Hand-over note after the visit to the swing-drive repairer

They overhaul swing gearboxes for 20 to 26 tonne excavators. They want a planetary gear carrier for the output stage, supplied complete with its planets. Volume is 3,000 a year.

**Fitting.** The axis is vertical. The fitter lowers the unit through the fixed ring gear onto the output shaft, then drops in the loose sun from above.

**What it meets (heights above the shaft's collar, which carries the unit)**
- Ring: 76 teeth, module 4, 25 degrees, 296 mm inside the tooth tips. Its teeth run from 40 to 115 mm.
- Sun: 26 matching teeth, 65 mm long from its flat lower end; 112 mm over the tips, about 4 kg. That end must come to rest at 45 to 52 mm, clear of the output shaft.
- Output shaft: ANSI B92.1 external spline, 27 teeth, 8/16 pitch, 30 degrees, side fit. It stands 37 mm above the collar. A centre boss, 48 mm across, rises 4 mm more.

**Duty**
- Peak torque is 8,000 N m at the output, in both directions, at every start and stop.
- Output speed is up to 90 rpm.
- The unit runs submerged in the gearbox oil. Nobody will grease it.

**Limits**
- No more than 145 mm high from the collar.
- No more than 36 kg, because two people lower it by hand.

**Overhaul.** Their bench must be able to change planets and bearings with a press, punch and pliers, without cutting anything.

**Our side.** We are a general drivetrain maker with machining, gear cutting, welding, presswork and grinding. Outside we can call on foundries, forges, sinterers, heat treaters, moulders, platers and the usual bearing and fastener stockists.

**Design reasoning**

The sun and ring settle the gearing. A planet between them needs (76 − 26)/2 = 25 teeth, and its centre runs at 4 × (26 + 25)/2 = 102 mm from the axis. For equal spacing, 26 + 76 = 102 must divide by the number of planets. Four and five fail. Six would stand 102 mm apart and collide, since each is 108 mm over its tips. Two would not centre a loose sun. So there are three, at 120 degrees.

At 8,000 N m each planet centre carries 8,000/(3 × 0.102) = 26.1 kN, half from the sun mesh and half from the ring mesh. The radial tooth forces cancel, so the load is tangential and reverses with the swing. Relative to the carrier a planet turns 76/25 = 3.04 times per output turn, or 274 rpm at 90 rpm.

**Holding the planets square**

The simplest carrier is one thick wall with overhung shafts. The ring's teeth end 115 mm above the collar, so under a 57 mm planet and its washer that wall could be 56 mm thick, and its seats would survive. But the shaft's bending alone would tilt the planet by FL²/2EI = 26,100 × 30.5²/(2 × 210,000 × 161,000) = 0.00036 rad. That is 0.02 mm across the face, and it would load the ends of teeth and bearings at every start. I choose two walls, which put the load centrally between supports.

The walls are 21 mm at the seats. Each takes 13.1 kN, and the shorter bearing length, 18 mm beside the shaft's lead, sees 13,100/(43 × 18) = 17 MPa. With 61 mm between them and a 26 mm hub below, walls of 30 mm would make the unit 147 mm high, which is over the limit.

Two plates bolted together would also work, but half the torque would cross a joint that must not slip and must keep the seats in line. At 3,000 a year a pattern is justified, so the carrier is one sand casting in ductile iron, EN-GJS-700-2. A single core forms three windows and leaves three posts, 30 mm deep at mid height. The core has 1.5 degrees of draft each way, so the posts are thinnest in the middle. The planet tips clear them by 5 mm there and by about 4 mm at the gear ends. Between the shafts, 7 mm pockets leave 11.5 mm of wall, while 85 mm spokes keep full thickness around the seats.

The rim is 280 mm across, 8 mm clear of the ring's tips all round. Both seats of a shaft are bored in one pass.

**The spline and the floor under the sun**

The output shaft allows 36 mm of full spline contact. The tooth force is 8,000/0.0429 = 186 kN, spread over 27 × 3.175 × 36 mm², which gives 60 MPa. If only half the teeth bear, it is 120 MPa, against a proof stress near 400 MPa. The pearlitic grade supplies the hardness, and I leave the spline unhardened.

The sun needs a floor, but a web cast across the hub would stop the broach. I leave the bore open and press a separate hardened plate into a 112 mm counterbore from the sun's side. It is 10 mm thick, and it holds the sun's end 48 mm above the collar. A 5 mm dish clears the shaft's boss by 2 mm. The rear opening is 118 mm, so plate and sun both pass.

**Planets, bearings and oil**

The planets are 57 mm wide. Tooth bending is about 13,100/(55 × 4) × 2.5 = 150 MPa. Flank contact is about 190 × 2.29 × √(13,100 × 1.96/(55.8 × 100)) = 930 MPa, which calls for a hardened case. I use 16MnCr5, drop forged, turned, hobbed, carburised, then ground in the bore and on the faces. A plain bar slug of 110 × 58 mm would weigh 4.3 kg for a 2.6 kg gear.

A bronze bush would see only 26,100/(43 × 57) = 11 MPa, but it would start without an oil film at every swing. I buy two K43 x 48 x 27 needle cages per planet instead. A 3 mm steel spacer between them makes up the 57 mm width.

The shafts are 43 mm, also carburised 16MnCr5, with a 19 mm blind oil bore. With the needle rows centred 15 mm either side of the middle and the walls' centres 41 mm out, bending is 13,100 × 26/7,500 = 45 MPa. Oil enters at the hub end and leaves through two 4 mm holes under the spacer. These point along the carrier's radius, away from the loaded sides.

Phosphor bronze washers, 1.8 mm thick, separate planet and iron and leave 0.4 mm end play. Each has a flat against a 1.3 mm ledge, so it cannot turn and wear the iron. The washers can lose 0.5 mm before the planet reaches a ledge. They are blanked from strip, and their pads are milled through the windows.

**Getting the shafts out again**

The shafts are a light press fit, 43 h5 in N7, which ranges from 0.003 mm loose to 0.033 mm tight. The fit alone cannot be trusted to hold them, so an 8 x 40 spring pin runs from the rim into each shaft. Staking the iron over the pin would keep it in, but the stakes would have to be cut away at overhaul. I fit an 8 mm internal circlip outside the pin.

Inward, the pin meets a 7.7 mm hole in the shaft's far wall while at least 7 mm is still in the iron. For overhaul the circlip comes out and a punch drives the pin on. At 40 mm it fits wholly inside the 43 mm shaft, which can then be pressed out.

Assembly starts with the plate, pressed to its floor through the rear opening. Cages, spacer and greased washers go into each planet, and the stack slides in through a window until the flats meet the ledges. The shaft is pressed in from the hub side, and its tapered end centres the stack. Pin and circlip follow.

**Against the note**

- Volume, 3,000 a year: casting, forging and blanking suit it, but our machining hours per unit are still to be worked out.
- Peak torque, 8,000 N m both ways: the seats (17 MPa), shafts (45), tooth roots (150) and spline (120) hold statically against proof stresses of about 400 MPa or more, and the flanks (930) against about 1,500 MPa. The posts, the needle cages and fatigue are to be tested.
- 90 rpm: bearing life is to be tested.
- Passing the ring: met, 280 mm in 296 mm.
- Tooth engagement: met. The planets lie between 48.8 and 106.2 mm above the collar, within both the ring's and the sun's teeth.
- Sun's resting height: met, 48 mm where 45 to 52 is asked.
- Output shaft: met. The standard spline fits, with 1 mm left beyond the shaft's end.
- Height: met, 129 mm of the 145 allowed.
- Mass: met, about 32 kg against 36. The casting is 2.8 dm³ × 7.1 = 20 kg, the planets 7.7 kg, the shafts 3.1 kg and the rest 1.2 kg.
- Running on gearbox oil alone: the passages are there, but the flow is to be tested.
- Overhaul without cutting: met with press, punch and pliers.

The spline is the weak spot. It is short and not hardened, and its wear under reversing load is untested. That stays open until a reversing test before release. If the teeth wear, the hub's spline must be induction hardened, since the output shaft leaves no room for a longer one. The washers have no pilot recess, so the fitter centres each stack by eye before the shaft's lead takes over. I accept that because the stack can then slide straight in.

design.py (build123d, millimetres) builds the pieces and their assembly, and ends with product, the parts list, where each made piece names the folder of its shop programs. Its other words: bodies: what moves as one, the first standing still; joins: how the copies of a body hold; joints: a tree, each at 0 in the pose drawn; flexible: thin and springy; order: each copy with the way it comes from, and how far; show: about six seconds of the product at work; stands: false if it is held, hung or bolted down; mounted: what a wall, door or bench holds; spins: how it spins; part_of: the larger machine; yearly: how many are made in a year; spec: the ratings, loads, sizes and flows of such a product.

FILE: design.py
"""Planet carrier assembly: the output stage of an excavator's swing gearbox."""
from math import acos, cos, pi, radians, sin, tan

from build123d import *


# Gear set; the sun and the fixed ring belong to the gearbox
PLANETS = 3
MODULE, PRESSURE_ANGLE, TEETH = 4, 25, 25
BACKLASH = 0.35  # off the planet's teeth, which are hardened and not ground
SUN_TEETH = 26
RING_TEETH = SUN_TEETH + 2 * TEETH  # reduction 1 + 76 / 26 = 3.92
ORBIT_R = MODULE * (SUN_TEETH + TEETH) / 2

# Planet gear
GEAR_W = 57
TIP_R = MODULE * (TEETH / 2 + 1)
ROOT_R = TIP_R - 2.25 * MODULE
ROOT_FILLET = 1  # an arc for the curve that the hob leaves
THRUST_R, THRUST_H = 47, 0.8  # flat face at each end, from which the teeth slope away
TIP_CHAMFER_R, TIP_CHAMFER_Z = 3, 1.8
# The flanks' end chamfers widen toward the tips; their lower edge is a V in each gap
VEE_ROOT_W, VEE_ANGLE, VEE_SLOPE, VEE_DEPTH = 2.4, 24, 15, 0.2
BORE_CHAMFER = 0.8

# Needle cage K43 x 48 x 27, two to a planet; its raceways are the shaft, 43 h5, and the planet's bore, 48 G6
SHAFT_D, RACE_D, CAGE_W, RADIAL_PLAY = 43, 48.02, 27, 0.03
NEEDLES, NEEDLE_L, CAGE_T = 32, 23, 1.2

# Cage spacer: keeps both needle rows off the shaft's oil holes
SPACER_D, SPACER_BORE, SPACER_W = 47.8, 44.5, GEAR_W - 2 * CAGE_W

# Thrust washer: oil grooves toward the planet, and a flat that a ledge in the carrier keeps from turning
WASHER_D, WASHER_BORE, WASHER_T, WASHER_FLAT = 70, 43.5, 1.8, 30
GROOVES, GROOVE_R, GROOVE_DEPTH = 4, 5, 0.5
END_PLAY = 0.4

# Carrier: the rear face is z = 0, the hub points to +z
IRON_GRADE = "EN-GJS-700-2, 240 to 300 HB"  # pearlitic, so that the spline bears reversing torque
RIM_R, EDGE = 140, 1
WALL = 21
WINDOW_H = GEAR_W + 2 * WASHER_T + END_PLAY
HEIGHT = 2 * WALL + WINDOW_H
MIDDLE = HEIGHT / 2
HUB_R, HUB_H, HUB_FILLET = 68.5, 26, 1.2
HUB_FACE_R, HUB_CONE_H = 61.5, 10
TOP = HEIGHT + HUB_H
POCKET_R0, POCKET_R1, SPOKE_W = 76.5, 126.5, 85
POCKET_DEPTH, POCKET_CORNER, POCKET_FILLET, POCKET_DRAFT = 7, 12, 5, 10
SEAT_D, SEAT_CHAMFER = SHAFT_D - 0.02, 1.3  # 43 N7, a light press fit
WINDOW_W, POST_R, POST_CORNER = 118, 110, 8
CORE_DRAFT, CORE_FILLET = 1.5, 4
PAD_W, PAD_H, PAD_LEAD = 72, 2.5, 1.5  # machined lands under the washers, chamfered at the rim
LEDGE_R, LEDGE_H = ORBIT_R - WASHER_FLAT - 0.2, 1.3  # at each pad's inner end
OPENING_R = 59  # passes the sun and the thrust plate

# Hub spline ANSI B92.1, 27 teeth, 8/16 pitch, 30 degrees, fillet root, side fit; the output shaft enters as far as the thrust plate
SPLINE_TEETH, SPLINE_MODULE, SPLINE_ANGLE, SPLINE_FILLET = 27, 25.4 / 8, 30, 1
SPLINE_D = SPLINE_MODULE * (SPLINE_TEETH + 1.8)
SPLINE_BORE = SPLINE_MODULE * (SPLINE_TEETH - 1)
SPLINE_PLAY = 0.07  # gaps wider than basic, as class 5 asks, so that a full-size shaft enters

# Thrust plate: carries the sun, and is pressed to the floor of its recess, 112 H7/s6
RECESS_R, RECESS_FILLET = 56, 1
PLATE_D, PLATE_T = 2 * RECESS_R + 0.08, 10
DISH_D, DISH_FLOOR_D, DISH_DEPTH = 68, 52, 5
VENTS, VENT_D, VENT_R = 2, 5, 46  # let air out of the spline and oil into it
PLATE_GAP = 0.8  # to the planets when they lie on their hub-side washers
RECESS_Z = HEIGHT - WALL - WASHER_T + PLATE_GAP + PLATE_T

# Planet shaft: pressed into both walls, with a blind oil bore
SHAFT_CHAMFER = 0.6
LEAD_L, LEAD_ANGLE = 3, 30  # the closed end centres washers and cages as it enters
OIL_BORE_D, OIL_BORE_CHAMFER = 19, 0.4
OIL_BORE_DEPTH, DRILL_POINT, OIL_HOLE_D = 58, 140, 4
HOLE_CHAMFER = 0.6  # on drilled holes that are hardened

# Spring pin ISO 8752 8 x 40: 8.5 to 8.8 across when free, drawn as fitted
PIN_D, PIN_L, PIN_WALL, PIN_SLIT = 8, 40, 1.5, 1
PIN_TAPER_L, PIN_TAPER_R = 2.2, 0.5
PIN_Z = HEIGHT - WALL / 2
PIN_SUNK = 4  # below the rim
PIN_STOP_D = 7.7  # the shaft's far wall stops the pin until a punch drives it on for service

CLIP_D, CLIP_T, CLIP_W, CLIP_GROOVE_W, CLIP_SUNK = 8.4, 0.8, 1.1, 0.9, 2.5
CLIP_LUG, CLIP_EYE = 2.4, 1

# The shaft's cross holes, for the pin and for oil between the needle rows: side, height, diameter
CROSS_HOLES = ((1, PIN_Z, PIN_D), (-1, PIN_Z, PIN_STOP_D), (1, MIDDLE, OIL_HOLE_D), (-1, MIDDLE, OIL_HOLE_D))

ROLL = -3
PLANET_TURNS = (8.5, 13, 6)

ON_BASE = (Align.CENTER, Align.CENTER, Align.MIN)


def toothed(teeth, module, angle, inner_r, outer_r, backlash=0):
    """A disc with involute teeth from inner_r to outer_r, the first on +x."""
    alpha = radians(angle)
    base_r = module * teeth / 2 * cos(alpha)
    flank = []
    for k in range(7):
        r = inner_r + (outer_r - inner_r) * k / 6
        roll = acos(min(base_r / r, 1))
        half = (pi / 2 - backlash / module) / teeth + tan(alpha) - alpha - tan(roll) + roll
        flank.append((r * cos(half), r * sin(half)))
    with BuildSketch() as outline:
        with BuildLine():
            with BuildLine(mode=Mode.PRIVATE) as tooth:
                left = Spline(*flank)
                right = Spline(*[(x, -y) for x, y in flank])
                RadiusArc(left @ 1, right @ 1, outer_r)
                RadiusArc((right @ 0).rotate(Axis.Z, 360 / teeth), left @ 0, inner_r)
            for k in range(teeth):
                add(tooth.line.rotate(Axis.Z, 360 / teeth * k))
        make_face()
    return outline.sketch


def spline_outline():
    """The section of the spline's gaps, closed just inside the bore."""
    gaps = toothed(SPLINE_TEETH, SPLINE_MODULE, SPLINE_ANGLE, SPLINE_BORE / 2 - 0.2, SPLINE_D / 2, -SPLINE_PLAY)
    with BuildSketch() as outline:
        add(gaps)
        fillet([v for v in outline.vertices() if Vector(v).length > SPLINE_D / 2 - 0.1], SPLINE_FILLET)
    return outline.sketch


def pocket_outline():
    """The three pockets between the spokes, at the carrier's face."""
    with BuildSketch(Plane.XY.offset(HEIGHT)) as outline:
        Circle(POCKET_R1)
        Circle(POCKET_R0, mode=Mode.SUBTRACT)
        with PolarLocations(RIM_R / 2, PLANETS):
            Rectangle(RIM_R, SPOKE_W, mode=Mode.SUBTRACT)
        fillet(outline.vertices(), POCKET_CORNER)
    return outline.sketch


def pockets():
    with BuildPart() as hollow:
        extrude(pocket_outline(), -POCKET_DEPTH, taper=POCKET_DRAFT)
        fillet(hollow.edges().group_by(Axis.Z)[0], POCKET_FILLET)
    return hollow.part


def gear_room(pad_stock):
    """The cored room between the walls: three windows, which leave three posts, and six pads that stand pad_stock proud."""
    with BuildPart() as room:
        with BuildSketch(Plane.XY.offset(MIDDLE)) as plan:
            Circle(POST_R)
            with PolarLocations(ORBIT_R, PLANETS):
                Rectangle(ORBIT_R, WINDOW_W)
            fillet(plan.vertices(), POST_CORNER)
        extrude(amount=WINDOW_H / 2 + PAD_H, taper=CORE_DRAFT)
        fillet(room.edges().group_by(Axis.Z)[-1], CORE_FILLET)
        with BuildSketch(Plane.XY.offset(HEIGHT - WALL + PAD_H)):
            with PolarLocations(RIM_R, PLANETS):
                SlotCenterToCenter(2 * (RIM_R - ORBIT_R), PAD_W + 2 * PAD_H)
        extrude(amount=-PAD_H - pad_stock, taper=45, mode=Mode.SUBTRACT)
        mirror(about=Plane.XY.offset(MIDDLE))
    return room.part


def pad_cut():
    """What is milled out of one window: both pads down to their ledges, and the chamfers at the rim."""
    reach, half = RIM_R + PAD_LEAD, WINDOW_H / 2
    with BuildPart() as cut:
        with BuildSketch(Plane.XZ):
            Polygon((RIM_R - PAD_LEAD, half), (reach, half + 2 * PAD_LEAD), (reach, -half - 2 * PAD_LEAD), (RIM_R - PAD_LEAD, -half), align=None)
        revolve(axis=Axis.Z)
        with Locations((RIM_R, 0)):
            Box(RIM_R, PAD_W + 4 * PAD_H, HEIGHT, mode=Mode.INTERSECT)
            Box(2 * (RIM_R - LEDGE_R), PAD_W + 4 * PAD_H, WINDOW_H)
    return cut.part


def make_carrier():
    room, pads, hollows, spline = gear_room(LEDGE_H), pad_cut(), pockets(), spline_outline()
    with BuildPart() as carrier:
        with BuildSketch(Plane.XZ) as section:
            Polygon((OPENING_R, 0), (RIM_R, 0), (RIM_R, HEIGHT), (HUB_R, HEIGHT), (HUB_R, TOP - HUB_CONE_H),
                    (HUB_FACE_R, TOP), (SPLINE_BORE / 2, TOP), (SPLINE_BORE / 2, RECESS_Z), (RECESS_R, RECESS_Z),
                    (RECESS_R, MIDDLE), (OPENING_R, MIDDLE), align=None)
            fillet(section.vertices().sort_by_distance((HUB_R, HEIGHT))[0], HUB_FILLET)
            fillet(section.vertices().sort_by_distance((RECESS_R, RECESS_Z))[0], RECESS_FILLET)
            chamfer([v for v in section.vertices() if v.Y < 0.1 or v.X > RIM_R - 0.1 or v.X < SPLINE_D / 2], EDGE)
        revolve(axis=Axis.Z)
        add([room, hollows], mode=Mode.SUBTRACT)
        with Locations((0, 0, MIDDLE)), PolarLocations(0, PLANETS):
            add(pads, mode=Mode.SUBTRACT)
        extrude(spline, TOP, dir=(0, 0, 1), mode=Mode.SUBTRACT)
        with Locations((0, 0, HEIGHT)), PolarLocations(ORBIT_R, PLANETS):
            CounterSinkHole(SEAT_D / 2, SEAT_D / 2 + SEAT_CHAMFER, HEIGHT, 90)
        # Spring pin holes from the rim, and their circlip grooves
        for r, d, length in ((RIM_R, PIN_D, RIM_R - ORBIT_R), (RIM_R - CLIP_SUNK, CLIP_D, CLIP_GROOVE_W)):
            with Locations((0, 0, PIN_Z)), PolarLocations(r, PLANETS):
                Cylinder(d / 2, length, rotation=(0, -90, 0), align=ON_BASE, mode=Mode.SUBTRACT)
    return carrier.part


def flank_chamfer():
    """What the chamfer mill takes from both flanks of a gap on +x, at the planet's upper end."""
    length, height = TIP_R - ROOT_R + 1, 2
    root, mouth = VEE_ROOT_W / 2, VEE_ROOT_W / 2 + length * tan(radians(VEE_ANGLE))
    with BuildPart() as cut:
        with BuildSketch(Location((ROOT_R, 0, GEAR_W / 2 - VEE_DEPTH), (0, VEE_SLOPE, 0)) * Pos(0, 0, height)) as vee:
            Polygon((0, root), (0, -root), (length, -mouth), (length, mouth), align=None)
            fillet(vee.vertices(), ROOT_FILLET)
            offset(amount=height)
        extrude(amount=-height, taper=45)
    return cut.part


def make_planet_gear():
    teeth = toothed(TEETH, MODULE, PRESSURE_ANGLE, ROOT_R, TIP_R, BACKLASH)
    vee = flank_chamfer()
    with BuildPart() as gear:
        with BuildSketch() as outline:
            add(teeth)
            fillet([v for v in outline.vertices() if Vector(v).length < ROOT_R + 0.1], ROOT_FILLET)
        extrude(amount=GEAR_W / 2, both=True)
        face, ends = GEAR_W / 2, GEAR_W / 2 - THRUST_H
        with BuildSketch(Plane.XZ):
            Polygon((RACE_D / 2, 0), (TIP_R + TIP_CHAMFER_R, 0), (TIP_R + TIP_CHAMFER_R, ends - 2 * TIP_CHAMFER_Z),
                    (TIP_R - TIP_CHAMFER_R, ends), (THRUST_R, face),
                    (RACE_D / 2 + BORE_CHAMFER, face), (RACE_D / 2, face - BORE_CHAMFER), align=None)
            mirror(about=Plane.XZ)
        revolve(axis=Axis.Z, mode=Mode.INTERSECT)
        with PolarLocations(0, TEETH, 180 / TEETH):
            add([vee, vee.rotate(Axis.X, 180)], mode=Mode.SUBTRACT)
    return gear.part


def make_planet_shaft():
    r, bore_r, floor = SHAFT_D / 2, OIL_BORE_D / 2, HEIGHT - OIL_BORE_DEPTH
    with BuildPart() as shaft:
        with BuildSketch(Plane.XZ) as section:
            Polygon((0, 0), (r - LEAD_L * tan(radians(LEAD_ANGLE)), 0), (r, LEAD_L), (r, HEIGHT), (bore_r, HEIGHT), (bore_r, floor),
                    (0, floor - bore_r / tan(radians(DRILL_POINT / 2))), align=None)
            chamfer(section.vertices().sort_by_distance((r, HEIGHT))[0], SHAFT_CHAMFER)
            chamfer(section.vertices().group_by(Axis.Y)[-1].sort_by(Axis.X)[0], OIL_BORE_CHAMFER)
        revolve(axis=Axis.Z)
        for side, z, d in CROSS_HOLES:
            with Locations(Location((side * r, 0, z), (0, side * 90, 0))):
                CounterSinkHole(d / 2, d / 2 + HOLE_CHAMFER, r, 90)
    return shaft.part


def make_thrust_washer():
    with BuildPart() as washer:
        with BuildSketch():
            Circle(WASHER_D / 2)
            split(bisect_by=Plane.YZ.offset(-WASHER_FLAT))
            Circle(WASHER_BORE / 2, mode=Mode.SUBTRACT)
        extrude(amount=WASHER_T)
        with Locations((0, 0, WASHER_T - GROOVE_DEPTH + GROOVE_R)), PolarLocations(WASHER_D / 2, GROOVES, 180 / GROOVES):
            Cylinder(GROOVE_R, WASHER_D / 2, rotation=(0, 90, 0), mode=Mode.SUBTRACT)
    return washer.part


def make_cage_spacer():
    with BuildPart() as spacer:
        Cylinder(SPACER_D / 2, SPACER_W)
        Hole(SPACER_BORE / 2)
    return spacer.part


def make_thrust_plate():
    with BuildPart() as plate:
        with BuildSketch(Plane.XZ) as section:
            Polygon((0, 0), (PLATE_D / 2, 0), (PLATE_D / 2, PLATE_T), (DISH_D / 2, PLATE_T),
                    (DISH_FLOOR_D / 2, PLATE_T - DISH_DEPTH), (0, PLATE_T - DISH_DEPTH), align=None)
            chamfer(section.vertices().group_by(Axis.X)[-1], EDGE)
        revolve(axis=Axis.Z)
        with Locations(Rot(180, 0, 0)), PolarLocations(VENT_R, VENTS):
            CounterSinkHole(VENT_D / 2, VENT_D / 2 + HOLE_CHAMFER, PLATE_T, 90)
    return plate.part


def make_needle_cage():
    # Cage and needles as one solid
    needle_d = (RACE_D - SHAFT_D - RADIAL_PLAY) / 2
    pitch_r = (RACE_D - needle_d) / 2
    with BuildPart() as cage:
        Cylinder(pitch_r + CAGE_T / 2, CAGE_W)
        Hole(pitch_r - CAGE_T / 2)
        with PolarLocations(pitch_r, NEEDLES):
            Cylinder(needle_d / 2, NEEDLE_L)
    return cage.part


def make_spring_pin():
    with BuildPart() as pin:
        with BuildSketch(Plane.XZ):
            r = PIN_D / 2
            Polygon((r - PIN_WALL, 0), (r - PIN_TAPER_R, 0), (r, PIN_TAPER_L), (r, PIN_L - PIN_TAPER_L),
                    (r - PIN_TAPER_R, PIN_L), (r - PIN_WALL, PIN_L), align=None)
        revolve(axis=Axis.Z)
        with Locations((-PIN_D / 2, 0)):
            Box(PIN_D, PIN_SLIT, PIN_L, align=ON_BASE, mode=Mode.SUBTRACT)
    return pin.part


def make_circlip():
    with BuildPart() as clip:
        with BuildSketch():
            Circle(CLIP_D / 2)
            Circle(CLIP_D / 2 - CLIP_W, mode=Mode.SUBTRACT)
            Rectangle(CLIP_D, CLIP_D, align=Align.MIN, mode=Mode.SUBTRACT)
            with Locations(((PIN_D - CLIP_LUG) / 2, 0), (0, (PIN_D - CLIP_LUG) / 2)):
                Circle(CLIP_LUG / 2)
                Circle(CLIP_EYE / 2, mode=Mode.SUBTRACT)
        extrude(amount=CLIP_T)
    return clip.part


POSE = Location((0, MIDDLE, RIM_R), (90, 0, ROLL))
STATIONS = [POSE * Rot(0, 0, 360 / PLANETS * k) * Pos(ORBIT_R, 0, MIDDLE) for k in range(PLANETS)]

if __name__ == "__main__":
    gear, shaft, washer = make_planet_gear(), make_planet_shaft(), make_thrust_washer()
    cage, spacer, pin, clip = make_needle_cage(), make_cage_spacer(), make_spring_pin(), make_circlip()
    pin_hole = Location((RIM_R - ORBIT_R, 0, PIN_Z - MIDDLE), (0, -90, 0))
    assembly = Compound(children=[
        POSE * make_carrier(),  # Carrier-1
        POSE * Pos(0, 0, RECESS_Z - PLATE_T) * make_thrust_plate(),  # Thrust plate-1
        *[at * Rot(0, 0, turn) * gear for at, turn in zip(STATIONS, PLANET_TURNS)],  # Planet gear
        *[at * Pos(0, 0, -MIDDLE) * shaft for at in STATIONS],  # Planet shaft
        *[at * Pos(0, 0, side * (SPACER_W + CAGE_W) / 2) * cage for at in STATIONS for side in (-1, 1)],  # Needle cage
        *[at * spacer for at in STATIONS],  # Cage spacer
        *[at * Rot(flip, 0, 0) * Pos(0, 0, -WINDOW_H / 2) * washer for at in STATIONS for flip in (0, 180)],  # Thrust washer
        *[at * pin_hole * Pos(0, 0, PIN_SUNK) * pin for at in STATIONS],  # Spring pin
        *[at * pin_hole * Pos(0, 0, CLIP_SUNK) * clip for at in STATIONS],  # Circlip
    ])

AXIS = [0, -1, 0]
NUMBERS = range(1, PLANETS + 1)
OUTPUT_TORQUE = 8000  # N m at the spline, peak


def planet_steps(n):
    """A planet with its cages, spacer and washers slides into its window; then come its shaft, spring pin and circlip."""
    outward = list(Plane(STATIONS[n - 1]).x_dir)
    return [
        {"group": f"stack {n}", "steps": [
            {"put": [f"Planet gear-{n}"]},
            {"put": [f"Needle cage-{2 * n - 1}"], "from": [0, 1, 0], "travel": GEAR_W},
            {"put": [f"Cage spacer-{n}"], "from": AXIS, "travel": GEAR_W},
            {"put": [f"Needle cage-{2 * n}"], "from": AXIS, "travel": GEAR_W},
            {"put": [f"Thrust washer-{2 * n - 1}"], "from": [0, 1, 0], "travel": WALL},
            {"put": [f"Thrust washer-{2 * n}"], "from": AXIS, "travel": WALL}]},
        {"put": [f"@stack {n}"], "from": outward, "travel": 2 * TIP_R},
        {"put": [f"Planet shaft-{n}"], "from": AXIS, "travel": TOP},
        {"put": [f"Spring pin-{n}"], "from": outward, "travel": PIN_L + WALL},
        {"put": [f"Circlip-{n}"], "from": outward, "travel": WALL}]


product = {
    "name": "Planet carrier assembly",
    "yearly": 3000,
    "part_of": "excavator swing gearbox",
    "stands": False,
    "mounted": ["Carrier-1"],  # only its spline is held, hub down on the output shaft
    "pieces": {
        "Carrier": {"folder": "carrier", "material": "ductile iron", "finish": "cast iron"},
        "Planet gear": {"folder": "planet_gear", "material": "case-hardening steel 16MnCr5", "finish": "steel"},
        # The bore is dark from carburising and has no coat
        "Planet shaft": {"folder": "planet_shaft", "material": "case-hardening steel 16MnCr5", "finish": "steel", "inside": "blackened steel"},
        "Thrust washer": {"folder": "thrust_washer", "material": "phosphor bronze", "finish": "bronze"},
        "Cage spacer": {"folder": "cage_spacer", "material": "mild steel S235", "finish": "steel"},
        "Thrust plate": {"folder": "thrust_plate", "material": "case-hardening steel 16MnCr5", "finish": "blackened steel"},
        "Needle cage": {"bought": "needle roller bearing cage K43x48x27", "material": "bearing steel 100Cr6", "finish": "steel", "grams": 49},
        "Spring pin": {"bought": "slotted spring pin ISO 8752 8x40", "material": "spring steel", "finish": "blackened steel", "grams": 9},
        "Circlip": {"bought": "internal circlip DIN 472 8x0.8", "material": "spring steel", "finish": "blackened steel", "grams": 0.14, "flexible": True},
    },
    "bodies": {
        "carrier": ["Carrier-1"],
        **{f"planet {n}": [f"Planet gear-{n}", f"Needle cage-{2 * n - 1}", f"Cage spacer-{n}", f"Needle cage-{2 * n}"] for n in NUMBERS},
    },
    "joins": [
        ["Thrust plate-1", "Carrier-1", "press"],
        *[[f"Planet shaft-{n}", "Carrier-1", "press"] for n in NUMBERS],
        *[[f"Spring pin-{n}", held, "press"] for n in NUMBERS for held in ("Carrier-1", f"Planet shaft-{n}")],
        *[[f"Circlip-{n}", "Carrier-1", "snap"] for n in NUMBERS],
    ],
    "joints": [{"name": f"planet {n}", "type": "hinge", "on": "carrier", "moves": f"planet {n}", "at": list(at.position), "axis": AXIS}
               for n, at in zip(NUMBERS, STATIONS)],
    "spins": {"axis": AXIS, "at": [0, 0, RIM_R]},  # it turns with the output shaft, in the gearbox's bearings
    "order": [
        {"put": ["Carrier-1"]},
        {"put": ["Thrust plate-1"], "from": [0, 1, 0], "travel": HEIGHT},
        *[step for n in NUMBERS for step in planet_steps(n)],
    ],
    "spec": {
        "size": [None, TOP, None],
        # The tooth forces of sun and ring stand as their sum at each planet's centre
        "loads": [{"on": f"Planet gear-{n}", "newtons": round(1000 * OUTPUT_TORQUE / PLANETS / ORBIT_R),
                   "way": list(Plane(at).y_dir), "at": list(at.position)} for n, at in zip(NUMBERS, STATIONS)],
    },
    "show": [{"move": {"spin": 360, **{f"planet {n}": -360 * RING_TEETH / TEETH for n in NUMBERS}}, "seconds": 6, "steady": True}],
}
